We build service drones and sell them through specialist dealers, whose customers clean solar panels, insulators and facades.
They want to work without ladders or a hose from the ground, so we need a folding quadcopter that carries a tilting spray lance.

1. Volume is 150 a year. Factory cost is to stay under €6,500 each, with no more than €80,000 for all tooling.
2. It carries 2 kg (2 litres) of liquid. Ready to fly with a full tank, it weighs no more than 12 kg.
3. It hovers for at least 12 minutes with a full tank, and its full thrust is at least 1.8 times that weight.
4. With the lance level, the nozzle is at least 400 mm ahead of the rotor discs.
5. The lance tilts 30° up and down at 30° a second. The nozzle turns 90° each way from the lance's line, both up and down and sideways. The pilot sees the target and its distance.
6. The nozzle delivers 0.6 l/min at 5 bar, in a flat fan no wider than 30°. Liquids are water, light oil, rust remover and thinned paint. Use the 6 mm hose that dealers stock.
7. Emptying the tank moves the centre of mass by no more than 20 mm fore and aft, at any lance angle.
8. No fault in the sprayer may stop a rotor. If the sprayer loses power, the aircraft must still land on flat ground without damaging the lance.
9. It survives touchdown at 0.5 m/s with a full tank.
10. One person fits or removes the sprayer in a minute, without tools or loose leads. The arms fold by hand, and the sprayer goes into a case 700 mm long inside.
11. The tank is filled in place through an opening of at least 25 mm, and comes out for rinsing without tools.
12. It works outdoors from 0 to 40 °C, in light rain and its own spray drift.
13. Dealers change rotor blades, hose and spray tip with hand tools.

---

**Loads to design for**

The mass budget is 3.6 kg of aircraft, 2.7 kg of batteries and 1.8 kg of empty sprayer: 8.1 kg dry, 10.1 kg full. A piece-by-piece estimate gives 8.9 kg dry, so I size for 10.9 kg, or 27 N per rotor in hover. I take touchdown at 0.5 m/s as 9 g, an estimate still to be tested.

**Getting the nozzle out of the rotor wash**

1. *The lance tilts, not the aircraft.* An aircraft leaning 30° is pulled sideways by 107 N × tan 30° = 62 N and cannot hover. The lance therefore pitches on its own axis, 91 mm under the arms. The level nozzle ends 465 mm ahead of the discs.
2. *Rotors of 508 mm.* Front and rear hubs are 540 mm apart at blade height, which leaves 32 mm between tips. A 540 mm rotor would touch. Each motor gives 0.073 N·m/A × 25 A = 1.8 N·m, against an estimated 0.8 in hover and 1.6 at 5,400 rpm. Two 688 bearings carry each shaft.
3. *Carbon lance, 17 × 15 mm.* Its 0.8 m weighs 62 g. Aluminium of the same section weighs 108 g and adds 0.23 N·m at the pivot.

**Two litres that do not upset the trim**

4. *The tank hangs straight under the pitch axis.* As a counterweight to the lance's 1.5 N·m it would sit 77 mm further back. With the lance lowered it would then be 115 mm behind the axis, and emptying it would move the centre of mass by 2/10.9 × 115 = 21 mm. Under the axis it swings out by 48 mm, which gives 9 mm.
5. *A wide, low tank.* Inside it is about 95 × 247 × 91 mm, or 2.1 l. A lobe at one rear corner carries the filler beside the pod, so the tank is filled in place.

**Moving the lance, and losing power**

6. *Geared pitch drive.* With a full tank the axis needs 3.0 N·m. The servo is rated at 1.9 N·m, so direct drive fails. An 18-tooth pinion on a 48-tooth wheel gives 1.9 × 2.67 = 5.1 N·m, about 4.8 after losses. Two 688 bearings carry the pod, and a 6 mm pin in a slot ends the travel.
7. *A balance spring, not a brake.* A brake would hold a dead lance below the skids. The spring pulls 61 N at 30 mm, or 1.8 N·m, and should bring the lance to about level.
8. *Nozzle wrist.* Two micro servos rated at 0.2 N·m turn the nozzle. About 0.1 kg at 45 mm needs 0.04 N·m, and the hose takes part of the rest. The nozzle stands beside the head so that it can pass it. A camera and a laser range sensor look forward from the head.

**Coming apart by hand**

9. *Keyholes and a blind plug.* Four studs enter a plate under the belly and slide 10 mm forward to a leaf latch. The same slide mates the connector. The rear studs are wider apart, so the sprayer fits one way only.
10. *The lance splits at a keyed joint under a union nut.* The parts are about 615 and 562 mm long.
11. *Arm hinges under a sleeve.* Each arm folds 105° on a 4 mm pin. An M28 × 1.5 sleeve screws over the joint, so the pin does not carry the flight load. Thrust of 54 N at 254 mm puts 48 MPa into the 22 × 20 mm carbon tube, at the section through its dowel hole.
12. *Closed chassis.* A 2 mm deck closes the milled tray into a box and braces it between the legs.

**Keeping the sprayer's faults away from the rotors**

13. *Separate supply and data.* The sprayer has its own 24 V converter behind a fuse, its own isolated data bus, and an isolated video input on the vision computer. Its stop button cuts pump, valve, servos and head only. Either battery can deliver 60 A, and hover takes about 36 A.
14. *Liquid path.* Pickup filter, diaphragm pump, shut-off valve, 6 mm hose, anti-drip valve and 25° tip follow one another. The tank is HDPE; most seals are FKM, and most metal fittings are 316 stainless.
15. *Cables.* Arm wires pass the hinge in an open channel beside the pin. The sprayer's lead has a loop inside the rubber neck boot, and the lance's wires run in its bore.

**What 150 a year and €80,000 of tooling allow**

- Seventeen covers, posts, latches and head pieces are sintered in PA12. Moulds for them, at even €5,000 each, would cost €85,000.
- The pod shell is moulded in PA6, as the largest shell would fill the most powder bed. Blades are moulded in PA6-GF30, as 1,200 a year are needed. Both need draft.
- The tank is rotomoulded and parted low, so that its guide grooves draw.
- Chassis, mounts, hinge pieces and couplings are milled or turned, mostly in 6061; the pitch wheel is hobbed in 7075.
- Boot and skid pads are pressed rubber. Deck, bezels, feet and clips are cut from sheet.
- Batteries, stators, magnet rings, controllers, servos, pump, valves, sensors and carbon tubes are bought.

**Assembly**

1. Fit belly sensors, converters, power board, arm roots, quick mount and leg sockets to the chassis.
2. Build each arm from hinge to motor, draw its leads through and plug them in the open tray.
3. Lower gasket, deck and shell, leading the free cable ends up through the cable way.
4. Fit controller, computer, heat sink, duct and fan, then the top cover.
5. Fit batteries, skids and propellers.
6. Fit latches, board, pump and valve in the pod, then gimbal, rim, rear lance, lid, boot and neck plate.
7. Hook on the sprayer, join the front lance and push in the tank.

For service, the top cover opens the nose. The lid opens the pod once the neck plate, which the boot ties to it, is unscrewed from the gimbal.

**Check against the brief**

The changes asked for below are not in the model that follows, and its release waits for all of them.

1. Cost: not costed, neither the €6,500 nor the €80,000; both need quotes before release. Sintering, sheet parts and bought drives serve it.
2. Payload: met, 2.1 l against 2. Mass: not yet shown against 12 kg. It is 10.1 kg on the budget and 10.9 kg on the higher estimate, without the changes below; to be weighed with them.
3. Hover: to be tested. Shaft power is 4 × 0.8 N·m × 398 rad/s = 1.3 kW, or about 1.6 kW electrical; 80% of 524 Wh gives 15 minutes. Thrust: to be tested, estimated at 2.0 times the weight. That needs 5,400/130 = 41.5 V before losses, so it fades as the packs drain. The charge down to which 1.8 times holds must be worked out.
4. Reach: met, 465 mm against 400. With the lance lowered 30° it falls to about 305 mm.
5. Angles: met for the lance, with stops just beyond 30° each way. Nozzle, 90° each way: not yet shown, as its clearance shrinks to an estimated 1.8 mm at the ends of both ranges; tolerances and flex must be worked out. Speed: to be tested. View and distance: missed once the nozzle turns well away from the lance's line, as camera and range sensor look along the lance and do not turn with the nozzle. Both must move onto the nozzle holder, whose clearance and leads must then be worked out.
6. Flow: not proven even with water, as the sum rests on an estimated loss that must be measured. The anti-drip valve and line take about 0.8 bar, so a pump rated at 5 bar would give only 0.6 × √(4.2/5) = 0.55 l/min. This one is rated at 6 bar and gives 0.6 × √(5.2/5) = 0.61 l/min, for 29 W. With light oil and thinned paint the flow counts as missed until their greater loss in the hose is measured: only 6 − 5.8 = 0.2 bar is spare, and more takes a stronger pump. Fan: met, 25° against 30°. Hose: met, 6 mm. Seals: open, as ketones and esters in paint thinners attack FKM; the buyer must name the thinners, and seals that resist them must then be chosen. Rust remover can attack the nylon and aluminium outside. Rinsing only slows that, so a resistant coating must be chosen.
7. Trim: met, about 12 mm at worst against 20, allowing for 15 mm of forward offset in the rest.
8. Rotor independence: met for faults in supply, data bus and video lead, by the fused converter, the isolated bus and the isolated video input. The video lead ends at the vision computer, which shares the flight controller's 12 V supply, so a plain input could let a fault through. Missed for a torn hose, which by its length can reach a rotor: the clips are 357 mm apart, the discs about 140 mm away. The hose needs closer clips, the last of them nearer the nozzle. Their spacing is to be worked out, as the hose must still follow the wrist and bend back at the lance's joint for the case. Dead-sprayer landing: to be tested, because the spring must turn the unpowered servo. The level pod clears flat ground by only 15 mm. The nozzle touches it at about 6° of droop, so the servo's back-driving torque must be found and the spring sized to beat it.
9. Touchdown: to be tested.
10. Tool-free fitting, folding and case length: met, the longest part being 615 mm against 700. One minute: to be tested.
11. Filler: met, 30.5 mm against 25. Tank removal: met, but it comes out downward, so the sprayer is unhooked first.
12. Weather: to be tested. The nose draws outside air through a water-repellent mat and drains through weep holes.
13. Dealer repairs: met. Blades and tip are screwed, and the hose has push-in ends.

Two weak spots remain. The sprayer covers the belly sensors, so height is then held by satellite and barometer, which are too coarse near the ground. A ranger that looks down past the pod must be added. The blades see an estimated 80 MPa at the pivot hole at full speed and need an overspeed test. Moist PA6-GF30 breaks at about 110 MPa, so the lug must be thicker, by an amount to be worked out for 40 °C; clamp and screws grow with it, and the room between the folded arms must then be checked again.

design.py (build123d, millimetres) builds the pieces and their assembly, and ends with product, the parts list, where each made piece names the folder of its shop programs. Its other words: bodies: what moves as one, the first standing still; joins: how the copies of a body hold; joints: a tree, each at 0 in the pose drawn; stops: copies that meet at the end of a range; couples: gears, screws, belts and cables; followers: pushed along until they touch; springs: their two ends; cables: drawn only; order: each copy with the way it comes from, and how far; show: about six seconds of the product at work; stands: false if it is held, hung or bolted down; slings: cloth or cord fast to two bodies; bends: pressed aside as the other moves; limbs: a latch, tab or flap that bends as part of its piece; yearly: how many are made in a year; spec: the ratings, loads, sizes and flows of such a product; drives: what moves each axis; tools: tool points with their payload; balances: it walks, flies, swims or balances. Part 1 of 5:

FILE: design.py
"""Aerial sprayer with a tilting lance, under a folding industrial quadcopter."""
import math
from functools import cache

from build123d import *


# The nose points to -x. Aircraft sizes count from the body's middle at the height of the arms.
# Turned outlines are lists of (diameter, place along the axis).
HOVER = 635  # arms above the lowered nozzle
WALL = 1.6  # sintered shells
BOND = 0.1  # glue gap on a diameter
CUT = Mode.SUBTRACT
CLEAR = {2: 2.4, 2.2: 2.5, 2.5: 2.9, 2.9: 3.3, 3: 3.4, 4: 4.5}  # clearance holes
PILOT = {2.2: 1.7, 2.9: 2.3}  # holes for tapping screws
INSERT_D = {3: 4, 4: 5}
SLOT_D, SLOT_RUN = 3.6, 0.8  # M3 holes in sintered covers are ISO 273 coarse, and slotted by so much, as the covers shrink unevenly
GASKET_T, GASKET_GAP = 1.5, 1  # foam; the screws draw hard faces together, which squeezes it by a third

# Chassis
BODY_FRONT, BODY_REAR, BODY_HALF, BODY_CORNER = -120, 112, 62, 14
DECK, BELLY, BELLY_CHAMFER = 15, -20, 4.5
TRAY_WALL, TRAY_LEDGE, TRAY_LEDGE_Z, TRAY_FLOOR, TRAY_CORNER, TRAY_BOSS = 2, 6, -12, -18.4, 7.5, 8
TRAY_PAD, LEG_PAD = 4.5, (25, 52)
DECK_SEAT, DECK_T, DECK_PLAY = 14.5, 2, 0.3  # the deck closes the tray to a box, and is the strut between the legs
DECK_SCREWS = [(x, y) for x in (-13.5, -4.5, 4.5, 13.5, 76) for y in (-55.5, 55.5)]  # flush under the batteries
SEAL_W, SEAL_PLAY, SEAL_INSET = 3, 0.2, {"deck": 0, "shell": 0.2, "cover": 1.4}  # the body's three gaskets
TRAY_DRAINS, DRAIN_D = [(x, y) for x in (-107, 99) for y in (-47, 47)], 3
BEZELS, BEZEL_T = {"front": ((-102, -70), 46), "rear": ((62, 104), 24)}, 2  # raised covers round the belly's sensors and beacon
HORN_W, HORN_END, HORN_NOSE, HORN_ROUND, HORN_WAY = 30, 52, 20, 10, 16
SHELL_SCREWS = [(-114, 24), (-114, -24), (-76, 55.5), (-76, -55.5), (98, 0)]
MOUNT_SCREWS = [(x, y) for x in (-46, 50) for y in (-30, 30)]
POWER_BOARD, POWER_AT, POWER_SPACER = (76, 84), 52, 5
POWER_HOLES = [(x, y) for x in (-33, 33) for y in (-37, 37)]
POWER_PLUGS = {"left battery": (-22, -9.5), "right battery": (-22, 9.5), "front left": (-24, -26), "front right": (-24, 26), "rear left": (14, -26), "rear right": (14, 26),
               "converter": (30, 13.5), "avionics": (30, 3.5), "commands": (30, -9), "left pack data": (-4, -37.5), "right pack data": (-4, 37.5),
               "power button": (7.5, -37.5)}
ARM_DATA_PLUG = (16, 37.5)
CONVERTER, CONVERTER_AT, AVIONICS, AVIONICS_AT = (23, 58, 13), -2.5, (23, 33, 13), -28  # an eighth and a sixteenth brick
PORT_AT, PORT_Z, PORT_W, PORT_R, PORT_FLANGE = (-24, 31), -24.5, 10, 1.6, 1.5  # the face where the sprayer's plug meets its socket
PORT_SOCKET, PORT_PLUG, PORT_NOSE = 9, 8, (5, 7, 4.4)  # lengths of both bodies; the plug's nose
PORT_TAIL, SUPPLY_PLUG = (8, 6), (10.5, 14)  # an M8 connector under the plug takes the sprayer's lead
BOARD_T = 1.6

# Arms: front left, rear left, front right, rear right
ARMS = [(-1, -1), (1, -1), (-1, 1), (1, 1)]
ARM_ROOT, MOTOR_X, MOTOR_Y = (100, 50), 267, {-1: 375, 1: 342}
TUBE_D, TUBE_BORE = 22, 20  # carbon tube of arms, legs and skids
HINGE_AT, HINGE_LEAN, FOLD = 76, 20, 105  # the lean lets the folded arms cross
PIN_D, PIN_L, PIN_OFFSET, PIN_SPOT = 4, 20, 7.5, 6
FORK_D, FORK_FLOOR, FORK_TIP, FORK_SLOT, TONGUE_Z, TONGUE_R, ARM_WAY = 28.94, -9.1, 5, 12, (-5.9, 5.98), 8.8, 8
WAY_MOUTH, CHANNEL_FLOOR, CHANNEL_R, HUB_R = 9.8, -4.15, 3.1, 3.5  # the wires' open way round the pin
DISC_SPRING = (8, 4.2, 0.4, 0.6)  # DIN 2093 A 8: outside, bore, thickness, free height; the friction of a pair keeps a folded arm folded
DISC_POCKET, DISC_FLOOR, FORK_LEAD = 8.2, -5.05, 0.6  # the pair lies rim to rim in the tongue, and the fork's lead-in squeezes it from 1.2 to 0.95: 180 N
DOWEL, DOWEL_IN_KNUCKLE, DOWEL_IN_MOUNT = (3, 4), 35, -18  # they clock the tube on the knuckle and the motor on the tube
ROOT_END, ROOT_FACE, ROOT_COLLAR, ROOT_SPIGOT, ROOT_SCREWS = -50, -24, -16, 22, (-43, -31)
KNUCKLE_FACE, KNUCKLE_RELIEF, KNUCKLE_SEAT, KNUCKLE_END = 10, (14, 16.65), 23, 48
SLEEVE_THREAD, SLEEVE_TURNS = (28, 1.5), 19  # M28 x 1.5
SLEEVE_GROOVE = (26.6, -14.5, 2)  # an O-ring 26.5 x 1.5 keeps the sleeve from shaking loose
FLUTES, FLUTE_D, FLUTE_AT = 12, 10, 21.8
ROOT_OUTSIDE = [(20.8, ROOT_END), (21.96, ROOT_END + 0.6), (21.96, ROOT_FACE), (32, ROOT_FACE), (33, ROOT_FACE + 0.5), (33, ROOT_COLLAR), (FORK_D, ROOT_COLLAR), (FORK_D, FORK_TIP - 0.8), (27.34, FORK_TIP)]
KNUCKLE_OUTSIDE = [(FORK_D, FORK_FLOOR), (FORK_D, KNUCKLE_RELIEF[0]), (25.6, KNUCKLE_RELIEF[0]), (25.6, KNUCKLE_RELIEF[1]), (28, KNUCKLE_RELIEF[1]), (28, KNUCKLE_SEAT - 1), (26, KNUCKLE_SEAT),
                   (TUBE_BORE - BOND, KNUCKLE_SEAT), (TUBE_BORE - BOND, KNUCKLE_END - 0.5), (18.9, KNUCKLE_END)]
KNUCKLE_INSIDE = [(ARM_WAY, FORK_FLOOR), (ARM_WAY, 13), (17, 13), (17, KNUCKLE_END)]
SLEEVE_OUTSIDE = [(33, ROOT_COLLAR), (33, -10), (36, -7), (36, 17), (32, KNUCKLE_SEAT)]
SLEEVE_INSIDE = [(30, ROOT_COLLAR), (29, ROOT_COLLAR + 0.5), (29, 16), (28, 16), (28, KNUCKLE_SEAT)]

# Motors, about the shaft, from the arm's axis
MOTOR_LEAN, MOTOR_D, MOTOR_TOP = 3, 61, -22
BEARING = (8, 10.6, 11, 16, 5)  # 688: bore, inner ring, outer ring's bore, outside, width
BEARING_SEAT = 15.99
SLIDING_SEAT = 16.02  # the lower motor bearing comes on its shaft and slides in, in retaining compound, so that no press works through its balls
MOTOR_BEARINGS = (-28, -41)
STATOR_Z, STATOR_D, STATOR_H, STATOR_BORE, STATOR_TEETH, MAGNETS = -38, 53, 9, 20, 24, 28
MAGNET_RING, MAGNET_Z = (53.8, 56.6, 58.5, 11), -39
SADDLE_END, SADDLE_HALF, SADDLE_TOP = -10, 17, -0.2
MOUNT_OUTSIDE = [(19, -41), (19.96, -40.5), (19.96, -29), (24, -29), (24, -26), (MOTOR_D, -26), (MOTOR_D, SADDLE_TOP)]
MOUNT_INSIDE = [(16.6, -41), (SLIDING_SEAT, -40.7), (SLIDING_SEAT, MOTOR_BEARINGS[0] - 1), (BEARING_SEAT, MOTOR_BEARINGS[0]), (BEARING_SEAT, -23), (13.5, -23), (13.5, SADDLE_TOP)]
SADDLE_SCREWS = [(x, y) for x in (-22.5, -14.5) for y in (-14, 14)]
PHASE_HOLE, PHASE_D = (22, 0), 6
MOUNT_GROOVE = (60, -24.4, 0.9)
BELL_FLOOR, BELL_FACE = -44.5, -52
BELL_OUTSIDE = [(45, BELL_FACE), (46, BELL_FACE + 0.5), (46, -47), (59.4, -47), (MOTOR_D, -46.2), (MOTOR_D, -27)]
BELL_INSIDE = [(8, BELL_FACE), (8, BELL_FLOOR), (57.6, BELL_FLOOR), (57.6, MAGNET_Z), (58.6, MAGNET_Z), (58.6, -27)]
VENTS, VENT_CUTTER, VENT_AT, VENT_Z, VENT_H = 10, 20, 37.7, -44, 3.5
SHAFT_TOP = -22.9  # 0.1 proud of the upper bearing, so that the screw clamps the shaft and not the balls
SHAFT_OUTSIDE = [(7.2, -55), (8.02, -54.3), (8.02, BELL_FLOOR), (10, BELL_FLOOR), (10, -41), (8, -41), (8, SHAFT_TOP - 0.4), (7.2, SHAFT_TOP)]
SPACER_OUTSIDE, SPACER_BORE = [(15.9, 0), (15.9, 8)], 13.5
CONTROLLER, CONTROLLER_AT = (9, 22, 32), 13.5
CONTROLLER_PORTS, CONTROLLER_PORT = {"plus": (3, -3), "minus": (-3, -3), "data": (-3, 3.5)}, (5.4, 4)  # round plugs, which pass the hinge's bore

# Propellers, 508 x 254: the size that leaves 32 between the tips of a front and a rear rotor
ROTOR_PHASE = [138, 71, 42, -51]
BLADE_PIVOT, BLADE_LUG, BLADE_T, BLADE_SHANK, BLADE_Z, BLADE_FOLD, BLADE_LAND = 18, 20, 4.4, 14, -54.8, 109, 0.8
BLADE_WAIST = 4  # the pivot hole is drafted from both faces, so that the pivot bears in its middle
CLAMP_T, CLAMP_H, CLAMP_BOSS, CLAMP_PIVOT, CLAMP_PILOT = 2.5, 5, 14, 6, (8.1, 3.5)
WAVE_T, WAVE_H = 0.15, 0.6  # wave springs at their working height, 1.1 when free
BLADE_STEP, BLADE_RISE = 17, 1.2  # the leading edge climbs over the first three steps
# leading edge, chord, angle and thickness at even steps out from the shank
BLADE_ROWS = [(13, 35, 21, 4), (16, 47, 24, 4), (17, 49, 22, 3.8), (17, 47, 18, 3.6), (16.5, 44, 16, 3.4), (15.5, 41, 15, 3.1),
              (14.5, 38, 14, 2.9), (13, 35, 13, 2.6), (11.5, 32, 12.5, 2.4), (10, 28, 11.5, 2.1), (8.5, 24, 10.5, 1.9), (6, 18, 10, 1.6), (1, 8, 9, 1.2)]
BLADE_START = 15

# Antenna posts: rows of (height, middle, diameter)
POST_FRONT = [(MOTOR_TOP, 12, 34), (8, 12, 34), (24, 11, 30), (42, 12, 26.5), (82, 14, 21)]
POST_REAR = [(MOTOR_TOP, 12, 34), (8, 13, 34), (21, 15, 35)]
POST_CAP, POST_LUG, POST_START = 15, 6, -31
POST_BANDS, POST_SEAM = (-28.5, -19.5), 0.7  # grooves round the cap, and the seam up each side of a front post
GNSS_AT, GNSS_Z = 19, 25
GNSS_OUTSIDE = [(46, 0), (39.5, 36), (36, 38)]
LIGHT, LIGHT_AT = (26, 13, 3.8), (26.5, 2)

# Landing gear
LEG_TOP, LEG_SPLAY, SKID_Z, SKID_ENDS = (-74, -2), 30, -238, (-164, 148)
LEG_L = (LEG_TOP[1] - SKID_Z) / math.cos(math.radians(LEG_SPLAY))
LEG_SEAT, LEG_MOUTH, LEG_HALF, LEG_BACK, LEG_CROWN, LEG_SHOULDER = 0, 46, 16, 13.5, 15, 8  # the socket's sides are parallel
LEG_EARS, LEG_EAR_X, LEG_EAR_END, LEG_EAR_HALF, LEG_SLIT = 40, 19.5, 24, 6, (1.2, 34)
LEG_FLANGE, LEG_FLANGE_HALF, LEG_FLANGE_Z, LEG_HOLLOW = 6, 27.5, (-15, 14.5), (17, 4)
LEG_MARKS, LEG_MARK_DEPTH = [(-22, 12, 6), (-37, 24, 3.2)], 1.2  # a recess and a collar's groove on the crown: place, length and width
LEG_CROWN_R = (LEG_HALF ** 2 + (LEG_CROWN - LEG_SHOULDER) ** 2) / (2 * (LEG_CROWN - LEG_SHOULDER))
LEG_SCREWS = [(x, z) for x in (-20.5, 20.5) for z in (9.5, -10.5)]
LEG_PIN, LEG_PIN_AT, LEG_NOTCH = 5, -5, (5.05, 8)  # a notch across each end of the leg takes the socket's pin and the tee's rib, which clock the skid
TEE_SEAT, TEE_RIB, TEE_BLEND = 12.5, (4.8, 5), 3
PAD_FLOOR = 3
PAD_OUTSIDE = [(24.4, -22), (26.4, -19), (26.4, -14), (25, -13), (26.4, -12), (26.4, -8), (25, -7), (26.4, -6), (26.4, -1.5), (23.4, 0)]

# Body shell, batteries and what is inside
BAY_WALL, BAND_Z, SHELL_TOP, BAND_HALF, NOSE_X, NOSE_R, CROWN = -38, 103, 123, 64, -126, 32, 131
SPINE_HALF, CABLE_WAY = 11, ((-53, -43), 40)
SHELL_BASE = DECK_SEAT + DECK_T
SHELL_FLOOR = SHELL_BASE + 2.4
SHELL_FLANGE, ACCESS_D = (6.2, 3), 9  # the ledge under the cover's gasket; the plugged hole over the rear screw
INLET_Z, INLET_MAT, COAMING, WEEP_Y = 48, (44, 44, 2), (1.2, 4), 10  # a mat behind the inlet, a collar that lines the cable way and stands as a dam, and two weep holes
FRAME_PEG, FRAME_PEG_Y, PEG_PLAY, PEG_SLOT = 3, 12.7, 0.4, 4.6  # two pegs locate the battery frame on the shell, one in a hole and one in a slot
COVER_PANEL, PANEL_DEPTH, POWER_BUTTON_X = ((33, 68), 37), 0.6, -20
COVER_SCREWS = [(x, s * y) for x, y in ((-90, 55), (24, 55), (92, 52)) for s in (-1, 1)]
COVER_SEAT = 124.6
BATTERY_X, BATTERY_Y, BATTERY_H, BATTERY_Z = (-36, 112), (11.3, 71.3), 82.6, 58.5
RAIL_Z, RAIL_END = 24, 95
BATTERY_BEVEL, GAUGE, GAUGE_BUTTON, BATTERY_GRIP = (18, 10), (42, 8), (14, 6), (104, 15, 2)
CONTACT, CONTACT_Y, CONTACT_DEPTH, CONTACT_LEAD, CONTACT_PLAY = (16, 30), 32, 7, 1.2, 0.8  # the rails locate a pack, and the blades float
CONTACT_BACK, PACK_PLUG, PACK_PLUG_X, PACK_NOSE, PACK_GRIP = 13, (9, 15, 12), -8.5, (12, 6, 6), 0.05  # the lead's plug passes the cable way and enters the contact from below
LOCK_X, LOCK_BAR, LOCK_HUB, LOCK_PLAY, LOCK_SEAT, LOCK_RAMP = 114, (46, 11, 12), 14, 0.3, 9.5, 1.2
LOCK_LUG_R, LOCK_LUG, LOCK_LUG_W = 5.6, 20, 2.2  # two stop lugs, so many degrees to each side
PLUNGER, PLUNGER_COLLAR, PLUNGER_BALL, PLUNGER_STROKE, PLUNGER_AT, DIMPLE = (5, 6), (5.6, 1), 4, 1, 9, 3.1  # two ball detents, shut and open
CAMERA, RANGER, BEACON_D = (12, 10), (22, 10, 8), 12
SENSOR_Z = 114
FLIGHT, FLIGHT_AT = (44, 38, 16), (-82, 0, 22)
COMPUTER, COMPUTER_AT = (54, 72, 8), (-80, 0, 76)
FLIGHT_HOLES = [(x, y) for x in (-12, 12) for y in (-23, 23)]
COMPUTER_HOLES = [(x, y) for x in (-23, 23) for y in (-32, 32)]
SINK_H, SINK_BASE, SINK_GAPS, FAN, FAN_BORE, FAN_PITCH = 18, 2.5, (11, 3.5, 2.3), (40, 10), 37.4, 32
FAN_SCREWS = [(s * FAN_PITCH / 2,) * 2 for s in (-1, 1)]
DUCT_WALL, DUCT_PLAY = 1.2, 0.2  # the only way from the nose to the outlet leads through fan, heat sink and this duct: 5 m3/h, 11 K for 19 W
SINK_Z = COMPUTER_AT[2] + COMPUTER[2]

# Quick mount and neck, about the neck's axis
NECK_X, NECK_D, NECK_TOP, NECK_T, NECK_RIM, BOOT_D, BOOT_WALL, BOOT_CUFF, BOOT_BEND = -3, 102, -29, 3, -41, 98, 1, 6, 72
BOOT_FOLD, BOOT_THROAT, BOOT_THROAT_AT = 1.6, 92, -21  # two pleats in the back unfold to 112, where the raised lance takes 77
MOUNT_X, MOUNT_HALF, MOUNT_T, MOUNT_SLIDE = (-54, 58), 37, 5, 10
STUDS = [(x, s * y) for x, y in ((-30, 18), (30, 24)) for s in (-1, 1)]  # the rear pair is wider, so the sprayer goes on one way only
MOUNT_WINDOWS = [(NECK_X + 18, 0, 24, 18), (NECK_X + 10, -19, 18, 14), (NECK_X + 10, 19, 18, 14), (NECK_X - 34, 0, 20, 14)]
KEYHOLE, KEY_SLOT, KEY_LEDGE, KEY_MOUTH = 9.6, 5.2, -22.9, 12.6
STUD_OUTSIDE = [(3.2, -38), (4, -37.6), (4, -31), (3, -31), (3, -29.7), (4, -29.7), (4, NECK_TOP), (11, NECK_TOP), (11, -25.15), (5, -25.15), (5, KEY_LEDGE), (9, KEY_LEDGE), (9, -21.9), (6.8, -20.8)]
NECK_OUTSIDE = [(NECK_D, NECK_RIM), (NECK_D, NECK_TOP - 0.8), (NECK_D - 1.6, NECK_TOP)]
NECK_INSIDE = [(BOOT_D + 2 * BOND, NECK_RIM), (BOOT_D + 2 * BOND, NECK_RIM + BOOT_CUFF), (BOOT_D - 2, NECK_RIM + BOOT_CUFF), (BOOT_D - 2, NECK_TOP - NECK_T)]
LEAF_T, LEAF_W, LEAF_START, LEAF_BEND, LEAF_ANGLE, LEAF_RUN, LEAF_TAB, LEAF_TAB_ANGLE, LEAF_R = 0.8, 14, -22, -5, 3.3, 68, 5, 50, 3.2
LEAF_FREE, LEAF_LIFT = 2.5, 2.6  # degrees: bent further than it sits; lifted by the thumb
LEAF_SCREWS, CATCH_AT, CATCH_HOLE, CATCH_EYE = (-17.5, -10), 42, 3.8, 41.8
LEAF_SLOT = 4.4  # lets the eye be set against the pin

# Gimbal
ROLL_Z, ROLL, PIVOT_Z, TILT = -44, 5, -91, 30
FORK_X, FORK_GAP, FORK_HALF, FORK_BASE, FORK_BOTTOM = 20, 12.1, 11, -34.25, -51
FORK_SCREWS = [(x, y) for x in (-16, 16) for y in (-7, 7)]
POST_HALF, POST_Y, POST_TOP, WING_Y, WING_Z = 11, 9, -35, 30, (-47, -42)
POST_WINDOW = (-67, 22, 12)
POST_TAIL, BALANCE_ARM, BALANCE_AT, BALANCE_Y = (4, 36), 30, (120, -30), 11.5  # anchors of the spring that levels the lance without power
BALANCE_SPRING, BALANCE_COILS = (2, 13, 98), 37  # wire, outside, free length: 61 N and 1.8 N m when level, against 1.5 N m of lance, head and hose
ANCHOR, ANCHOR_NECK, ANCHOR_HEAD = (4, 16), (3, 2.4), (7, 1.3)  # the spring's loop lies in the neck, behind the head
BUFFERS, BUFFER_D, BUFFER_SEAT = [(x, y) for x in (-5.3, 5.3) for y in (-23.5, 23.5)], 9, 1
MODULE, WHEEL_TEETH, PINION_TEETH, GEAR_W, BACKLASH, PINION_ANGLE = 1, 48, 18, 8, 0.08, -37.5
WHEEL_SCREWS = [(x, y) for x in (-6.5, 6.5) for y in (-6.5, 6.5)]
WHEEL_SEAT, WHEEL_HOLES, WHEEL_HOLE_D, WHEEL_HOLE_AT = 4.5, 8, 8, 16.5
STOP_PIN = (6, 12)  # in the left frame plate; its slot in the wheel ends the pitch just beyond 30 degrees each way
PLATE_Y, PLATE_T, PLATE_TOP, PLATE_BOTTOM, PLATE_FRONT, PLATE_FEET, PLATE_LIP, FOOT_SEAT = 19, 6, -3, -37, -130, (-34, 34), 13.5, 4
AXLE_OUTSIDE = [(7.2, -24), (8, -23.6), (8, -PLATE_Y), (9.98, -PLATE_Y), (9.98, -POST_Y), (10.02, -POST_Y + 1), (10.02, POST_Y), (11.5, POST_Y), (11.5, 12), (10, 12), (10, PLATE_Y), (8, PLATE_Y), (8, 23.6), (7.4, 24)]
MAGNET = (6, 2.5)
SERVO, SERVO_AXIS, SERVO_EAR, SERVO_TOP, SERVO_HEX = (40, 20, 37), 10, 2.5, 7.5, 6
SERVO_HOLES = [(SERVO_AXIS + x, y) for x in (-24.5, 24.5) for y in (-5, 5)]
ENCODER_HOLES = [(-10.5, -5), (10.5, -5)]
CLAMP_L, CLAMP_HALF, CLAMP_SCREWS, CLAMP_SCREW_Z = 30, 10, (-124, -106), -5
PINCH_AT, PINCH_SEAT, PINCH_SLIT = (-115, 13.5), 6, 1

# Pod, about the pitch axis: x along the lance, z = 0 on the lid
POD_FRONT, POD_REAR, POD_HALF, POD_SIDE_R, POD_CREASE, POD_TAIL = -138, 177, 92, 350, 116, 32
POD_BOTTOM, POD_SLOPE, RIM_Z, POD_WALL, POD_DRAFT = -139, ((104, -139), (177, -100)), (-17, -6), 1.6, 1
SHUT_OFF = 4  # the lean of the latches' windows, where steel shuts on steel
BAY_TOP, BAY_HALF = -47, (45, 58)
LID_SCREW_X, LID_INSET, LID_SEAT = (-108, -42, 42, 104), 9, -2
GASKET_W = 4  # of the lid; sealant closes its ends on the lance
POD_DRAINS, POD_DRAIN_D = [(s * 80, 24) for s in (-1, 1)] + [(-131.2, s * 30) for s in (-1, 1)], 5  # with the lance down, the front pair passes more than the pump gives
GUIDE, GUIDE_PLAY = [(-40, 38, 7.4), (-97, 39, 4.6), (-118, 56, 3.6)], 0.8  # a rib on each wall of the bay: height, face, half width
TANK_Z, TANK_X, TANK_Y, TANK_WALL, TANK_EDGE = (-144, -49), (56, 43), (133, 121), 2, 6
TANK_RISE = 2  # the tank can rise so far past its latches, which takes up the moulding's scatter
TANK_NECK_Y, TANK_NECK_D, TANK_NECK_PITCH, TANK_NECK_TOP, NECK_LAND = 55, 32, 2, -41.5, 4  # M32 x 2
FILLER_AT, FILLER_D, FILLER_PITCH, FILLER_TOP = (66.5, 120), 37.5, 4.23, -38  # bottle neck 38-400, behind the far leg and clear of the pod
LOBE_R, LOBE_BLEND = (27, 25), 8  # the tank's lobe under it: radius at bottom and top
LOBE_TURN, LOBE_TAPER, LOBE_RUN = 21, 18, 44
FILLER_CAP, FILLER_RIBS, FILLER_TURNS = (42, 9.5, 2.5), 36, 3  # outside, skirt, top with its liner
NOTCH_X, NOTCH_Z, NOTCH_HALF = 46, -127, 14
CAP_D, CAP_RIM, CAP_FLOOR, CAP_TOP, CAP_RELIEF = 38, -48.5, -40.3, -37.5, 2.15
CAP_GROOVE, CAP_GASKET = (8, -30.5, 2), (32, 26, 1.5)  # for an O-ring 8 x 1.5; the flat gasket is squeezed by a fifth
CAP_FLUTES, CAP_FLUTE_D, CAP_FLUTE_AT, CAP_BAND = 14, 6, 21, 3.5
CAP_OUTSIDE = [(CAP_D, CAP_RIM), (CAP_D, CAP_TOP - 1.5), (CAP_D - 3, CAP_TOP), (10.3, CAP_TOP), (10.3, -27), (9.3, -26)]
CAP_INSIDE = [(TANK_NECK_D, CAP_RIM), (TANK_NECK_D, CAP_FLOOR - CAP_RELIEF), (TANK_NECK_D + 0.4, CAP_FLOOR - CAP_RELIEF), (TANK_NECK_D + 0.4, CAP_FLOOR)]
CAP_PORT, CAP_WAY, BARB_HEX = (5, 8), 2.8, (8, 3.5)  # M5, for the dip tube's barb
CAP_VENT, DIP_L, STRAINER = (9.5, 3), 60, (18, 20)  # the strainer is the only filter, and comes out with the cap
OUTLET_VALVE = (10, 16)  # it opens at five times the pressure that the vent lets off, so only the pump draws liquid from the tank
WELL_D, WELL_DRAFT = 41, 13  # a cone that leads the cap in
SOCKET_OUTSIDE = [(19, -35.5), (19, -34), (15, -34), (15, -20), (14, -19)]
SOCKET_HOLE, SOCKET_GROOVE = 15.3, (14.3, -28, 1.1)  # for a circlip DIN 471 15 x 1
SOCKET_INSIDE = [(13, -35.5), (10.5, -33.5), (10.5, -23.5), (5, -23.5), (5, -19)]
LATCH_X, LATCH_HALF, LATCH_Z, LATCH_KNOB, LATCH_TRAVEL, LATCH_SPRING = (46.8, 89.5), 8, (-136, -127), 73, 10.5, (0.45, 5, 24.5, 33)
LATCH_SIDE, LATCH_SEAT = 4, 1.5  # spring and magnet lie side by side; the magnets, 7 N, hold a latch wide open against the spring's 4
LATCH_END, LATCH_MID = LATCH_X[1] + LATCH_TRAVEL, sum(LATCH_Z) / 2
KNOB, KNOB_Z, KNOB_STEM, KNOB_SEAT = (12, 20), (-144.6, -139.3), (8, 6), -142  # a ribbed thumb slider
HOUSING_X, HOUSING_SCREWS = (60, 103.4), [(80.5, -13), (80.5, 13)]
FEET = {"front": (-98.5, 59), "rear": (80.5, 29)}
FOOT_W, FOOT_T, FOOT_RIM = 84, 6, 5
PUMP_AT, PUMP_BASE, PUMP_HOLES = (116, 0, -104), 2.5, [(x, y) for x in (-24, 24) for y in (-24, 24)]
VALVE_AT, VALVE_HOLES = (0, -68, -40), [(-13, -7), (13, 7)]
SPRAY_BOARD, SPRAY_AT = (56, 92), (-96, 0, -120)
SPRAY_HOLES = [(x, y) for x in (-23.5, 23.5) for y in (-41.5, 41.5)]
SPRAY_PLUGS = {"servo": (23, -31), "valve": (23, -20), "lance": (23, -5), "supply": (23, 14), "pump": (23, 28), "encoder": (-23, 28), "button": (-23, 14)}
HOSE_D, HOSE_Z, BUTTON_Z, BREATHER_Z, PANEL_HOLE = 6, -38, -60, -85, 12.3
PUSH_IN = 9.6  # outside of the hose ports on pump and valve

# Lance and head
LANCE_Z, LANCE_D, LANCE_BORE = -13, 17, 15
REAR_TUBE, FRONT_TUBE = (-371, -100), (-921, -393.2)
COUPLING_FACE, COUPLING_KEY, COUPLING_DEPTH, COUPLING_WAY, NUT_THREAD, NUT_TURNS = -384, (14, 5.7), 8, 9, (18, 1), 5  # a D-shaped key and its flat; M18 x 1
PLUG_NOSE = (6, 5, 2.3)  # diameter, length and flat: it enters its socket 3 after the key has
LANCE_PIN, LANCE_PIN_HOLE, LANCE_PIN_X = (2, 3), 2.05, {"block": -103, "ferrule": -362, "spigot": -416.5}  # they clock the head to the pod
HEAD_LUG, HEAD_LUG_X = 2, -910
FERRULE_OUTSIDE = [(16.6, COUPLING_FACE), (18, COUPLING_FACE + 0.7), (18, -380.6), (16.6, -380.6), (16.6, -379), (18, -379), (18, -378.1), (20, -378.1), (20, -353.4), (19.2, -353)]
FERRULE_INSIDE = [(COUPLING_WAY, COUPLING_FACE), (COUPLING_WAY, REAR_TUBE[0]), (LANCE_D + BOND, REAR_TUBE[0]), (LANCE_D + BOND, -353)]
SPIGOT_OUTSIDE = [(14.1, -420), (LANCE_BORE - BOND, -419.6), (LANCE_BORE - BOND, -386), (16.4, -386), (16.4, COUPLING_FACE + COUPLING_DEPTH - 0.2)]
SPIGOT_INSIDE = [(12.5, -420), (12.5, -390), (COUPLING_WAY, -390), (COUPLING_WAY, COUPLING_FACE + COUPLING_DEPTH - 0.2)]
NUT_OUTSIDE = [(22, -393), (22.6, -392.7), (22.6, -378.6), (22, -378.3)]
NUT_INSIDE = [(20.3, -393), (20.3, -388), (15.2, -388), (15.2, -386), (18.3, -386), (18.3, -384), (18, -384), (18, -380.6), (18.2, -380.6), (18.2, -379.2), (18.8, -378.3)]
NUT_THREAD_END = NUT_INSIDE[-4][1]
NUT_RING_AT = -379.9  # an O-ring 16.5 x 1 seals the plug and keeps the nut from shaking loose; the nut's mouth leads it in at 18 degrees (ISO 3601-2)
BAND_OUTSIDE = [(19.2, -413), (20, -412.6), (20, FRONT_TUBE[1])]
CLIPS, CLIP_T, CLIP_DROP, CLIP_RIM, CLIP_WEB = (-298, -655), 2, 17.5, 1.8, 5
HEAD_OUTLINE, HEAD_HALF, HEAD_R, HEAD_WALL = [(-983, 11.5), (-907, 11.5), (-907, -29.5), (-978, -29.5)], 16, 11, 1.6
HEAD_SCREWS = [(-964, 5), (-918, 4), (-963, -22)]
HEAD_EYES = [(-981.5, -2), (-979.7, -15.5)]  # camera and range sensor
EYE = (10, 9)
MICRO, MICRO_AXIS, MICRO_R, MICRO_COLLAR = (24, 10, 20), 6, 2.6, 2.1
WRIST_X, NOZZLE_ANGLE = -944, 30  # the nozzle pitches about the middle of the head, on the lance's axis
WRIST_SEAT, WRIST_HEX, LEAD_Z = 40, 4, 2  # the wrist stands so far to the side that nozzle and hose pass head and lance in every pose
HEAD_LIP, HEAD_PLAY, HEAD_COLLAR, HEAD_BUNG = (1, 2.5), 0.15, (20, -899), (15.3, 3, 6)  # the halves lap, in sealant, and a bung shuts the lance
YAW_SOCKET, YAW_FLANGE, YAW_PLUG = (5, 7, 5), (7, 1.2), (6.5, 13)  # an M5 connector for the yaw servo

# Wrist, about its pitch axis: x along the nozzle, y down to it, z out from the head's far side
CRADLE_X, CRADLE_Y, CRADLE_T, CRADLE_HUB, CRADLE_SCREWS, CRADLE_COVER = (-24, 12), (12, 35), 3, 12, [(-21, 23.5), (9, 23.5)], 1.5
CRADLE_TOP = CRADLE_T + MICRO[1]
CRADLE_HEX = WRIST_HEX + 0.1  # the largest output goes in; the screw then clamps the arm on the output's shoulder
CRADLE_FLUTES, CRADLE_FLUTE = (-16, -6, 4), (17, 5.5, 1)  # places; length, width and depth
YAW_AT, YAW_HEX, HOLDER_SEAT = (0, 33.5), (5, 5.5), 7.5
NOZZLE_X, NOZZLE_DROP = -13.5, 43.5
NOZZLE_SIDE = 18  # beside the yaw axis, so that the tip passes under the lance
HOLDER_LUG = [(-21, 7), (-23, -3), (-28, -3), (-30, 1), (-30, 7)]  # an ear over the barrel's front
NOZZLE_OUTSIDE = [(11, -27), (11, -25.5), (9, -25.5), (9, 18), (8.2, 18.4)]
NOZZLE_INSIDE = [(5, -27), (5, -20), (4.2, -20), (4.2, -2), (5, -2), (5, 11), (6, 11), (6, 18.4)]


# Features that many pieces share

def turned(outside, inside=None, axis=Axis.Z):
    """The half section between two outlines, to be revolved about the axis."""
    if not isinstance(inside, list):
        inside = [(inside or 0, outside[0][1]), (inside or 0, outside[-1][1])]
    corners = [(d / 2, 0, at) if axis == Axis.Z else (at, 0, d / 2) for d, at in outside + inside[::-1]]
    return Face(Wire.make_polygon(list(dict.fromkeys(corners))))


def block(x, y, z, mode=Mode.ADD):
    """A box between two limits on each axis; one number means so much to each side."""
    (x0, x1), (y0, y1), (z0, z1) = (sorted(v) if isinstance(v, (tuple, list)) else (-v, v) for v in (x, y, z))
    with Locations((x0, y0, z0)):
        Box(x1 - x0, y1 - y0, z1 - z0, align=Align.MIN, mode=mode)


def boss(d, z0, z1, places=((0, 0),), mode=Mode.ADD):
    """Cylinders from z0 to z1, at points or along the z axis of frames."""
    with Locations(*[(p if isinstance(p, Location) else Pos(*p)) * Pos(0, 0, (z0 + z1) / 2) for p in places]):
        Cylinder(d / 2, abs(z1 - z0), mode=mode)


def hole(d, z0, z1, places=((0, 0),)):
    boss(d, z0, z1, places, CUT)


def slotted(d, z0, z1, places, mode=CUT):
    """Short slots that point to the middle of their pattern."""
    middle = sum((Vector(p) for p in places), Vector()) / len(places)
    for p in places:
        extrude(facing((*p, z0), Z, Vector(p) - middle) * slot(d + SLOT_RUN, d), amount=z1 - z0, mode=mode)


def groove(d, at, width, axis=Axis.Z):
    revolve(turned([(d + 4, at), (d + 4, at + width)], d, axis), axis, mode=CUT)


def shifted(at, points):
    return [(at[0] + x, at[1] + y) for x, y in points]


def facing(at, way, across=None):
    """A frame at a point whose z axis points that way."""
    return Location(Plane(at, x_dir=across, z_dir=way))


def outline(corners, radius=0):
    """A polygon with rounded corners."""
    with BuildSketch() as shape:
        Polygon(*corners, align=None)
        if radius:
            fillet(shape.vertices(), radius)
    return shape.sketch if shape.face().normal_at().Z > 0 else Sketch([-shape.face()])


def rounded(x, half, radius):
    """A rounded rectangle between two limits in x."""
    return outline([(x[0], -half), (x[1], -half), (x[1], half), (x[0], half)], radius)


def gear(teeth):
    """Involute outline, 20 degrees, with a tooth on the x axis."""
    pitch, alpha = MODULE * teeth / 2, math.radians(20)
    base, root, tip = pitch * math.cos(alpha), pitch - 1.25 * MODULE, pitch + MODULE
    involute = lambda a: math.tan(a) - a
    half = lambda r: (math.pi * MODULE / 2 - BACKLASH) / 2 / pitch + involute(alpha) - involute(math.acos(min(base / r, 1)))
    polar = lambda r, a: Vector(r * math.cos(a), r * math.sin(a))
    radii = [root + (tip - root) * k / 4 for k in range(5)]
    edges = []
    for k in range(teeth):
        middle, step = 2 * math.pi * k / teeth, 2 * math.pi / teeth
        rise, fall = ([polar(r, middle + side * half(r)) for r in radii[::-side]] for side in (-1, 1))
        edges += [Edge.make_spline(rise), Edge.make_three_point_arc(rise[-1], polar(tip, middle), fall[0]), Edge.make_spline(fall),
                  Edge.make_three_point_arc(fall[-1], polar(root, middle + step / 2), polar(root, middle + step - half(root)))]
    return Face(Wire(edges))


def hexagon(flats, z0, z1, mode=Mode.ADD, frame=Location()):
    extrude(frame * Pos(0, 0, z0) * Face(Wire.make_polygon([Vector(flats / math.sqrt(3), 0).rotate(Axis.Z, 60 * k) for k in range(6)])), amount=z1 - z0, mode=mode)


def slot(length, width):
    with BuildSketch() as shape:
        SlotOverall(length, width)
    return shape.sketch


X, Y, Z = Vector(1, 0, 0), Vector(0, 1, 0), Vector(0, 0, 1)
SIDES = (-1, 1)
FLIP = Rot(180, 0, 0)
ALONG_X = Rot(0, 90, 0)
SIDE_VIEW = Location(Plane.XZ)

# Frames of the aircraft
ARM_ANGLE = [math.degrees(math.atan2(sy * (MOTOR_Y[sx] - ARM_ROOT[1]), sx * (MOTOR_X - ARM_ROOT[0]))) for sx, sy in ARMS]
ARM_L = {sx: math.hypot(MOTOR_X - ARM_ROOT[0], MOTOR_Y[sx] - ARM_ROOT[1]) for sx in SIDES}
HORNS = [Pos(sx * ARM_ROOT[0], sy * ARM_ROOT[1]) * Rot(0, 0, a) for (sx, sy), a in zip(ARMS, ARM_ANGLE)]
HINGE_ROLL = [HINGE_LEAN, 180 + HINGE_LEAN, 180 - HINGE_LEAN, -HINGE_LEAN]
MOTOR_ROLL = [-MOTOR_LEAN * sx * sy for sx, sy in ARMS]
TUBE_ROLL = [motor - hinge for motor, hinge in zip(MOTOR_ROLL, HINGE_ROLL)]  # the knuckle has a dowel hole for each of the four arms
KNUCKLE_DOWELS = [Pos(DOWEL_IN_KNUCKLE, 0) * Rot(roll + 180, 0, 0) for roll in TUBE_ROLL]
LEG = Pos(0, *LEG_TOP) * Rot(-LEG_SPLAY, 0, 0)
LEG_SCREW_AT = [facing((x, -BODY_HALF, z), -Y) for x, z in LEG_SCREWS]
LEG_EAR_AT = [LEG * facing((s * LEG_EAR_X, 0, -LEG_EARS), -Y, X) for s in SIDES]
SHELL_CAMERAS = ([facing((x, s * (BAND_HALF + 1), SENSOR_Z), s * Y) for x in (-58, 50) for s in SIDES] + [facing((-119, s * 52, 108), -X) for s in SIDES]
                 + [facing((BODY_REAR + 2, s * 42, SENSOR_Z), X) for s in SIDES] + [facing((-130, 0, 98), -X)])
SHELL_RANGERS = [facing((-3, s * (BAND_HALF + 1), SENSOR_Z), s * Y, X) for s in SIDES] + [facing((BODY_REAR + 2, 0, SENSOR_Z), X, Y), facing((-130, 0, SENSOR_Z), -X, Y)]
COVER_CAMERAS, COVER_RANGER = [Pos(42, s * 27, CROWN - PANEL_DEPTH) for s in SIDES], facing((52, 0, CROWN - PANEL_DEPTH), Z, X)
COVER_BEACON, POWER_BUTTON = Pos(14, 0, CROWN), Pos(POWER_BUTTON_X, 0, CROWN - WALL)
# Above the sprayer the belly's sensors see only its lid; the aircraft then holds its height by satellite and barometer
BELLY_CAMERAS, BELLY_RANGER, BELLY_BEACON = [facing((-92, s * 34, BELLY), -Z) for s in SIDES], facing((-92, 0, BELLY), -Z, Y), facing((72, 0, BELLY), -Z)
LOCK = facing((LOCK_X, 0, BATTERY_Z), X, Y)
NOSE_LEAN = (BODY_FRONT - NOSE_X) / (SHELL_TOP - DECK)
INLET = facing((BODY_FRONT + WALL - NOSE_LEAN * (INLET_Z - DECK), 0, INLET_Z), (1, 0, NOSE_LEAN), Y)
FRAME_PEGS = [facing((BAY_WALL, s * FRAME_PEG_Y, BATTERY_Z + s * RAIL_Z), -X, (0, FRAME_PEG_Y, RAIL_Z)) for s in SIDES]
PLUNGERS = [(s * PLUNGER_AT, 0) for s in SIDES]

# Frames of the sprayer
PINION_DISTANCE = MODULE * (WHEEL_TEETH + PINION_TEETH) / 2
PINION_AT = (PINION_DISTANCE * math.cos(math.radians(PINION_ANGLE)), PINION_DISTANCE * math.sin(math.radians(PINION_ANGLE)))
POD_IN_NECK = Pos(0, 0, PIVOT_Z) * Rot(0, -TILT, 0)
BOOT_FOOT = (POD_IN_NECK.inverse() * Pos(BOOT_BEND, 0, NECK_RIM) * Rot(0, -TILT, 0) * Pos(-BOOT_BEND, 0, 0)).position
BALANCE_ENDS = [(POD_IN_NECK.inverse() * Pos(0, BALANCE_Y, PIVOT_Z - BALANCE_ARM)).position, Vector(BALANCE_AT[0], BALANCE_Y, BALANCE_AT[1])]
BALANCE_L = round((BALANCE_ENDS[1] - BALANCE_ENDS[0]).length, 1)
FRAME_FEET = [(x, s * (PLATE_Y + PLATE_T / 2)) for x in PLATE_FEET for s in SIDES]
POD_LEAN = math.tan(math.radians(POD_DRAFT))
pod_wall = lambda end, z: facing(((POD_FRONT, POD_REAR)[end > 0] - end * (RIM_Z[0] - z) * POD_LEAN, 0, z), (end, 0, -POD_LEAN), Y)
side_y = lambda x, inset=0: POD_HALF - POD_SIDE_R + math.sqrt((POD_SIDE_R - inset) ** 2 - x * x)
LID_SCREWS = [(x, s * side_y(x, LID_INSET)) for x in LID_SCREW_X for s in SIDES] + [(POD_REAR - LID_INSET, s * 18) for s in SIDES]


# Aircraft: chassis and body

def body_plan(inset=0):
    return rounded((BODY_FRONT + inset, BODY_REAR - inset), BODY_HALF - inset, BODY_CORNER - inset)


def deck_plan(inset=0):
    """Its corners follow those of the tray."""
    return rounded((BODY_FRONT + inset, BODY_REAR - inset), BODY_HALF - inset, TRAY_CORNER + TRAY_WALL - inset)


def seal_plan(name, outside=0, inside=0):
    """The gasket under deck, shell or cover; widened, it is its rebate."""
    plan = {"deck": deck_plan, "shell": lambda inset: Pos(0, 0, -SHELL_BASE) * tower_plan(SHELL_BASE, inset), "cover": lambda inset: band_plan(0, inset=inset)}[name]
    with BuildSketch() as ring:
        add(plan(SEAL_INSET[name] - outside))
        add(plan(SEAL_INSET[name] + SEAL_W + inside), mode=CUT)
    return ring.sketch


def cable_way(grow=0):
    (start, end), half = CABLE_WAY
    return rounded((start - grow, end + grow), half + grow, 2 + grow)


def horned_plan():
    """The chassis from above, with a horn for each arm and a blend where it leaves the body."""
    with BuildSketch() as plan:
        add(rounded((BODY_FRONT, BODY_REAR), BODY_HALF, 0))
        with Locations(*[horn * Pos(HORN_END / 2, 0) for horn in HORNS]):
            Rectangle(HORN_END, HORN_W)
    return Face(plan.face().outer_wire().offset_2d(8, Kind.INTERSECTION).offset_2d(-8))


def tray_plan(inset):
    """The tray's pocket, round the pads for the screws of legs, deck and shell."""
    front, rear, half, pad = BODY_FRONT + inset, BODY_REAR - inset, BODY_HALF - inset, TRAY_PAD
    (x0, y0), _, (x1, y1), _, (x2, _) = SHELL_SCREWS
    lug = lambda x: [(x - 3 * pad, half), (x - pad, y1 - pad), (x + pad, y1 - pad), (x + 3 * pad, half)]
    side = [(x0 + pad, y0 + pad), (front, y0 + 3 * pad), (front, half), *lug(x1), (-LEG_PAD[0] - 2 * pad, half), (-LEG_PAD[0], LEG_PAD[1]), (LEG_PAD[0], LEG_PAD[1]), (LEG_PAD[0] + 2 * pad, half),
            *lug(DECK_SCREWS[-1][0]), (rear, half), (rear, 3 * pad), (x2 - pad, pad)]
    return outline(side + [(x, -y) for x, y in side[::-1]], TRAY_CORNER)


def socket_plan(grow=0):
    """The accessory socket from above; x = 0 is its face."""
    return rounded((-PORT_SOCKET - grow, grow), PORT_W / 2 + grow, PORT_R + grow)


def plug_plan(grow=0):
    """The accessory plug from above, with its nose."""
    return rounded((-PORT_NOSE[0] - grow, PORT_PLUG + grow), PORT_W / 2 + grow, PORT_R + grow)


@cache
def make_chassis():
    posts = [(POWER_AT + x, y) for x, y in POWER_HOLES]
    with BuildPart() as chassis:
        extrude(Pos(0, 0, -DECK) * horned_plan(), amount=2 * DECK, dir=Z)
        extrude(Pos(0, 0, BELLY) * body_plan(), amount=-DECK - BELLY)
        chamfer(chassis.edges().group_by(Axis.Z)[0], BELLY_CHAMFER)
        ends = [horn * facing((HORN_END, 0, 0), X, Y) for horn in HORNS]
        with BuildSketch(*[Plane(end) for end in ends]):
            Rectangle(HORN_W + 2, 2 * DECK + 2)
            RectangleRounded(HORN_W, 2 * DECK, HORN_ROUND, mode=CUT)
        extrude(amount=-HORN_NOSE, mode=CUT)
        extrude(Pos(0, 0, TRAY_LEDGE_Z) * tray_plan(TRAY_WALL), amount=DECK - TRAY_LEDGE_Z, dir=Z, mode=CUT)
        extrude(Pos(0, 0, TRAY_FLOOR) * tray_plan(TRAY_LEDGE), amount=TRAY_LEDGE_Z - TRAY_FLOOR, dir=Z, mode=CUT)
        extrude(Pos(0, 0, DECK_SEAT) * deck_plan(-DECK_PLAY), amount=DECK - DECK_SEAT, dir=Z, mode=CUT)
        extrude(Pos(0, 0, DECK_SEAT) * seal_plan("deck", DECK_PLAY, SEAL_PLAY), amount=GASKET_GAP, dir=-Z, mode=CUT)
        boss(TRAY_BOSS, TRAY_FLOOR, TRAY_LEDGE_Z, MOUNT_SCREWS + posts)
        hole(ROOT_SPIGOT, 0, ROOT_END - ROOT_FACE - 0.5, ends)
        hole(HORN_WAY, 0, -HORN_END - 4, ends)
        hole(CLEAR[4], -DECK, 0, [horn * Pos(HINGE_AT + x, 0) for horn in HORNS for x in ROOT_SCREWS])
        hole(3, DECK_SEAT - 9, DECK_SEAT, SHELL_SCREWS + DECK_SCREWS)
        hole(3, BELLY, TRAY_LEDGE_Z, MOUNT_SCREWS + posts)
        hole(4, 0, LEG_PAD[1] - BODY_HALF - 1, [Rot(0, 0, a) * at for a in (0, 180) for at in LEG_SCREW_AT])
        hole(CAMERA[0] + BOND, 0, -3, BELLY_CAMERAS + [BELLY_BEACON])
        hole(DRAIN_D, BELLY, TRAY_FLOOR, TRAY_DRAINS)
        extrude(Pos(*PORT_AT, BELLY) * socket_plan(BOND), amount=TRAY_FLOOR - BELLY, mode=CUT)
        extrude(BELLY_RANGER * slot(RANGER[0] + BOND, RANGER[1] + BOND), amount=-3, mode=CUT)
    return chassis.part


@cache
def make_bezel(end):
    with BuildPart() as bezel:
        with BuildSketch():
            add(rounded(*BEZELS[end], 9))
            with Locations(*[tuple(at.position)[:2] for at in (BELLY_CAMERAS if end == "front" else [BELLY_BEACON])]):
                Circle(CAMERA[0] / 2 + 1.5, mode=CUT)
            if end == "front":
                with Locations((BELLY_RANGER.position.X, 0)):
                    SlotOverall(RANGER[0] + 3, RANGER[1] + 3, rotation=90, mode=CUT)
        extrude(amount=BEZEL_T)
    return bezel.part


def make_front_bezel():
    return make_bezel("front")


def make_rear_bezel():
    return make_bezel("rear")


def tower_plan(z, inset=0):
    """The nose tower, which leans forward and narrows into a scoop before each battery."""
    rise = (z - DECK) / (SHELL_TOP - DECK)
    front, half, rear = BODY_FRONT + (NOSE_X - BODY_FRONT) * rise + inset, BODY_HALF + (BAND_HALF - BODY_HALF - 0.3) * rise - inset, BAY_WALL - inset
    with BuildSketch(Plane.XY.offset(z)) as plan:
        Polygon((front, -half), (-69, -half), (rear, 14 - half), (rear, half - 14), (-69, half), (front, half), align=None)
        fillet(plan.vertices().group_by(Axis.X)[0], NOSE_R - inset)
    return plan.sketch


def band_plan(z, front=NOSE_X, rear=BODY_REAR + 1, half=BAND_HALF, inset=0):
    with BuildSketch(Plane.XY.offset(z)) as plan:
        add(rounded((front + inset, rear - inset), half - inset, 0))
        fillet(plan.vertices().group_by(Axis.X)[0], NOSE_R - inset)
        fillet(plan.vertices().group_by(Axis.X)[-1], BODY_CORNER - inset)
    return plan.sketch

def rail_section(play=0):
    """A dovetail with a land on each tip."""
    side = [(SPINE_HALF - 1, 3 + play), (SPINE_HALF + 0.3, 3 + play), (SPINE_HALF + 3, 5 + play), (SPINE_HALF + 4 + play, 5 + play)]
    return outline(side + [(y, -z) for y, z in side[::-1]])


def sensor_seats(cameras, rangers):
    """Blind seats with a cable hole for cameras and infrared rangers."""
    boss(CAMERA[0] + 3.4, -0.3, -CAMERA[1] - 1.4, cameras)
    for at in rangers:
        extrude(at * Pos(0, 0, -0.3) * slot(RANGER[0] + 3.4, RANGER[1] + 3.4), amount=-RANGER[2] - 1.1)
        extrude(at * Pos(0, 0, 2) * slot(RANGER[0] + 0.3, RANGER[1] + 0.3), amount=-RANGER[2] - 2, mode=CUT)
    hole(CAMERA[0] + 0.3, 6, -CAMERA[1], cameras)
    hole(6, 0, -CAMERA[1] - 4, cameras + rangers)


@cache
def make_deck_plate():
    with BuildPart() as deck:
        with BuildSketch():
            add(deck_plan())
            add(cable_way(COAMING[0] + DECK_PLAY), mode=CUT)
            with Locations(*SHELL_SCREWS):
                Circle(CLEAR[3] / 2, mode=CUT)
        extrude(amount=DECK_T)
        with Locations(*[(x, y, DECK_T) for x, y in DECK_SCREWS]):
            CounterSinkHole(CLEAR[3] / 2, 3.36, DECK_T, 90)
    return deck.part


@cache
def make_gasket(name):
    with BuildPart() as gasket:
        extrude(seal_plan(name), amount=GASKET_T, dir=Z)
    return gasket.part


def make_deck_gasket():
    return make_gasket("deck")


def make_shell_gasket():
    return make_gasket("shell")


def make_cover_gasket():
    return make_gasket("cover")


@cache
def make_body_shell():
    """The nose tower, and the sensor crown that reaches back over the batteries."""
    with BuildPart() as shell:
        loft([tower_plan(SHELL_BASE), tower_plan(BAND_Z + 1)])
        extrude(band_plan(BAND_Z), amount=SHELL_TOP - BAND_Z)
        loft([facing((x, 0, 106), -X, Y) * rounded((-w, w), h, 6) for x, w, h in ((-123, 30, 16.5), (-130, 22, 15.5))])  # pilot camera's brow
        for s in SIDES:
            loft([facing((x, s * y, 108), -X) * Face(Wire.make_circle(r)) for x, y, r in ((-119, 52, 9), (-108, 53.5, 13), (-92, 53.5, 10))])  # stereo camera's eye
            loft([facing((x, s * 47, 50), -X) * Face(Wire.make_circle(r)) for x, r in ((-121, 2.5), (-115, 5.5), (-106, 5))])
            extrude(facing((-85, s * (BAND_HALF - 2), 101), s * Y, X) * slot(19, 5), amount=3.5)
            extrude(facing((-4, s * BAND_HALF, SENSOR_Z), s * Y, X) * slot(129, 16), amount=1)  # side sensor panel
        extrude(facing((BODY_REAR + 1, 0, SENSOR_Z), X, Y) * slot(100, 16), amount=1)
        loft([tower_plan(SHELL_FLOOR, WALL), tower_plan(BAND_Z + WALL + 1, WALL)], mode=CUT)
        extrude(band_plan(BAND_Z + WALL, inset=WALL), amount=SHELL_TOP - SHELL_FLANGE[1] - BAND_Z - WALL, mode=CUT)
        extrude(band_plan(SHELL_TOP, inset=SHELL_FLANGE[0]), amount=-SHELL_FLANGE[1], mode=CUT)
        for x, y in SHELL_SCREWS[2:4]:  # a gap in the rebate's inner lip lets each side screw down
            rebate = BAND_HALF - SEAL_INSET["cover"] - SEAL_W - SEAL_PLAY
            block((x - ACCESS_D / 2, x + ACCESS_D / 2), (y, math.copysign(rebate, y)), (SHELL_TOP - SHELL_FLANGE[1], SHELL_TOP), CUT)
        block((BAY_WALL - 3, BAY_WALL + 1), SPINE_HALF - WALL, (SINK_Z + DUCT_WALL, SINK_Z + SINK_H), CUT)  # the duct blows into the battery frame
        hole(ACCESS_D, BAND_Z, BAND_Z + WALL, SHELL_SCREWS[-1:])
        for s in SIDES:
            block((BAY_WALL - 3, BAY_WALL + 1), (s * (CONTACT_Y - CONTACT[0] / 2 - 0.15), s * (CONTACT_Y + CONTACT[0] / 2 + 0.15)), (BATTERY_Z - CONTACT[1] / 2 - 0.15, BATTERY_Z + CONTACT[1] / 2 + 0.15), CUT)
        with Locations(*[(BODY_FRONT, 0, z) for z in range(30, 70, 6)]):  # air inlet
            Box(14, 36, 2.5, mode=CUT)
        hole(2.5, -4, 4, [facing((BODY_FRONT, s * WEEP_Y, SHELL_FLOOR + 1.2), X) for s in SIDES])
        extrude(Pos(0, 0, SHELL_BASE) * seal_plan("shell", 1, SEAL_PLAY), amount=GASKET_GAP, dir=Z, mode=CUT)
        extrude(Pos(0, 0, DECK_SEAT) * cable_way(COAMING[0]), amount=SHELL_FLOOR + COAMING[1] - DECK_SEAT)
        extrude(Pos(0, 0, DECK_SEAT) * cable_way(), amount=SHELL_FLOOR + COAMING[1] - DECK_SEAT, mode=CUT)
        hole(FRAME_PEG + PEG_PLAY, 0, WALL, FRAME_PEGS[:1])
        extrude(FRAME_PEGS[1] * slot(PEG_SLOT, FRAME_PEG + PEG_PLAY), amount=WALL, mode=CUT)
        for s in SIDES:  # an oval window in each rear corner of the crown
            corner = Pos(BODY_REAR + 1 - BODY_CORNER, s * (BAND_HALF - BODY_CORNER), SENSOR_Z) * Rot(0, 0, 50 * s)
            extrude(corner * facing((BODY_CORNER - 0.7, 0, 0), X, Z) * slot(13, 6), amount=2, mode=CUT)
        boss(7, SHELL_FLOOR, FLIGHT_AT[2], shifted(FLIGHT_AT, FLIGHT_HOLES))
        boss(7.5, SHELL_FLOOR, COMPUTER_AT[2], shifted(COMPUTER_AT, COMPUTER_HOLES))
        hole(PILOT[2.2], DECK, FLIGHT_AT[2], shifted(FLIGHT_AT, FLIGHT_HOLES))
        hole(PILOT[2.9], COMPUTER_AT[2] - 10, COMPUTER_AT[2], shifted(COMPUTER_AT, COMPUTER_HOLES))
        for x, y in COVER_SCREWS:
            block((x - 4, x + 4), (y - math.copysign(4, y), math.copysign(BAND_HALF - 1, y)), (SHELL_TOP - 9, SHELL_TOP))
        hole(INSERT_D[3], SHELL_TOP - 7.5, SHELL_TOP, COVER_SCREWS)
        hole(CLEAR[3], DECK, SHELL_FLOOR, SHELL_SCREWS)
        sensor_seats(SHELL_CAMERAS, SHELL_RANGERS)
        extrude(Pos(0, 0, SHELL_TOP) * seal_plan("cover", SEAL_PLAY, SEAL_PLAY), amount=GASKET_GAP, dir=-Z, mode=CUT)
    return shell.part


@cache
def make_battery_frame():
    """The hollow spine between the batteries, with their dovetail rails and the seat of their lock."""
    with BuildPart() as frame:
        block((BAY_WALL, BODY_REAR), SPINE_HALF, (SHELL_BASE, BAND_Z))
        extrude(facing((BODY_REAR, 0, BATTERY_Z), X, Y) * rounded((-SPINE_HALF, SPINE_HALF), 14.5, 2), amount=LOCK_X - BODY_REAR)
        block((BAY_WALL, BODY_REAR - WALL), SPINE_HALF - WALL, (SHELL_FLOOR, BAND_Z), CUT)
        for turn in (0, 180):
            for z in (-RAIL_Z, RAIL_Z):
                extrude(Pos(BAY_WALL, 0, BATTERY_Z) * Rot(turn, 0, 0) * Pos(0, 0, z) * Location(Plane.YZ) * rail_section(), amount=RAIL_END - BAY_WALL, dir=X)
        with Locations(*[(BODY_REAR, 0, BATTERY_Z + s * z) for s in SIDES for z in range(18, 39, 4)]):  # air outlet
            Box(6, 15, 2.4, mode=CUT)
        hole(CLEAR[3], DECK, SHELL_FLOOR, SHELL_SCREWS[-1:])
        hole(2.5, -4, 4, [facing((BODY_REAR, 0, SHELL_FLOOR + 1.2), X)])  # a weep hole
        boss(11, -1, -10, [LOCK])
        hole(INSERT_D[4], 0, -10, [LOCK])
        with BuildSketch(Plane(LOCK)):  # the lock's lugs run a quarter turn in these grooves
            for turn in (-90, 90):
                SlotArc(Edge.make_circle(LOCK_LUG_R, start_angle=turn - LOCK_LUG + 1.5, end_angle=turn + 90 + LOCK_LUG - 1.5), LOCK_LUG_W + 0.5)
        extrude(amount=-2, mode=CUT)
        with Locations(*[LOCK * Rot(0, 0, turn) * Pos(*at) for turn in (0, 90) for at in PLUNGERS]):
            Cone(0.3, DIMPLE / 2, DIMPLE / 2 - 0.3, align=(Align.CENTER, Align.CENTER, Align.MAX), mode=CUT)
        boss(FRAME_PEG, 0, WALL, FRAME_PEGS)
    return frame.part


@cache
def make_air_duct():
    """A hood over the heat sink, held between it and the fan; its mouth meets the battery frame. z = 0 is the top of the computer."""
    room, reach, mouth = FAN[0] / 2 + DUCT_PLAY, BAY_WALL - WALL - DUCT_PLAY - COMPUTER_AT[0], SPINE_HALF - WALL

    def plan(z, grow):
        side = [(-room - grow, room + grow), (room + 3, room + grow), (reach, mouth + grow)]
        return Pos(0, 0, z) * outline(side + [(x, -y) for x, y in side[::-1]])

    with BuildPart() as duct:
        extrude(plan(DUCT_PLAY, DUCT_WALL), amount=SINK_H + DUCT_WALL - DUCT_PLAY)
        extrude(plan(DUCT_PLAY + DUCT_WALL, 0), amount=SINK_H - DUCT_WALL - DUCT_PLAY, mode=CUT)
        block(room, room, (0, SINK_H), CUT)
        hole(FAN_BORE, SINK_H, SINK_H + DUCT_WALL)
        hole(CLEAR[3], SINK_H, SINK_H + DUCT_WALL, FAN_SCREWS)
    return duct.part
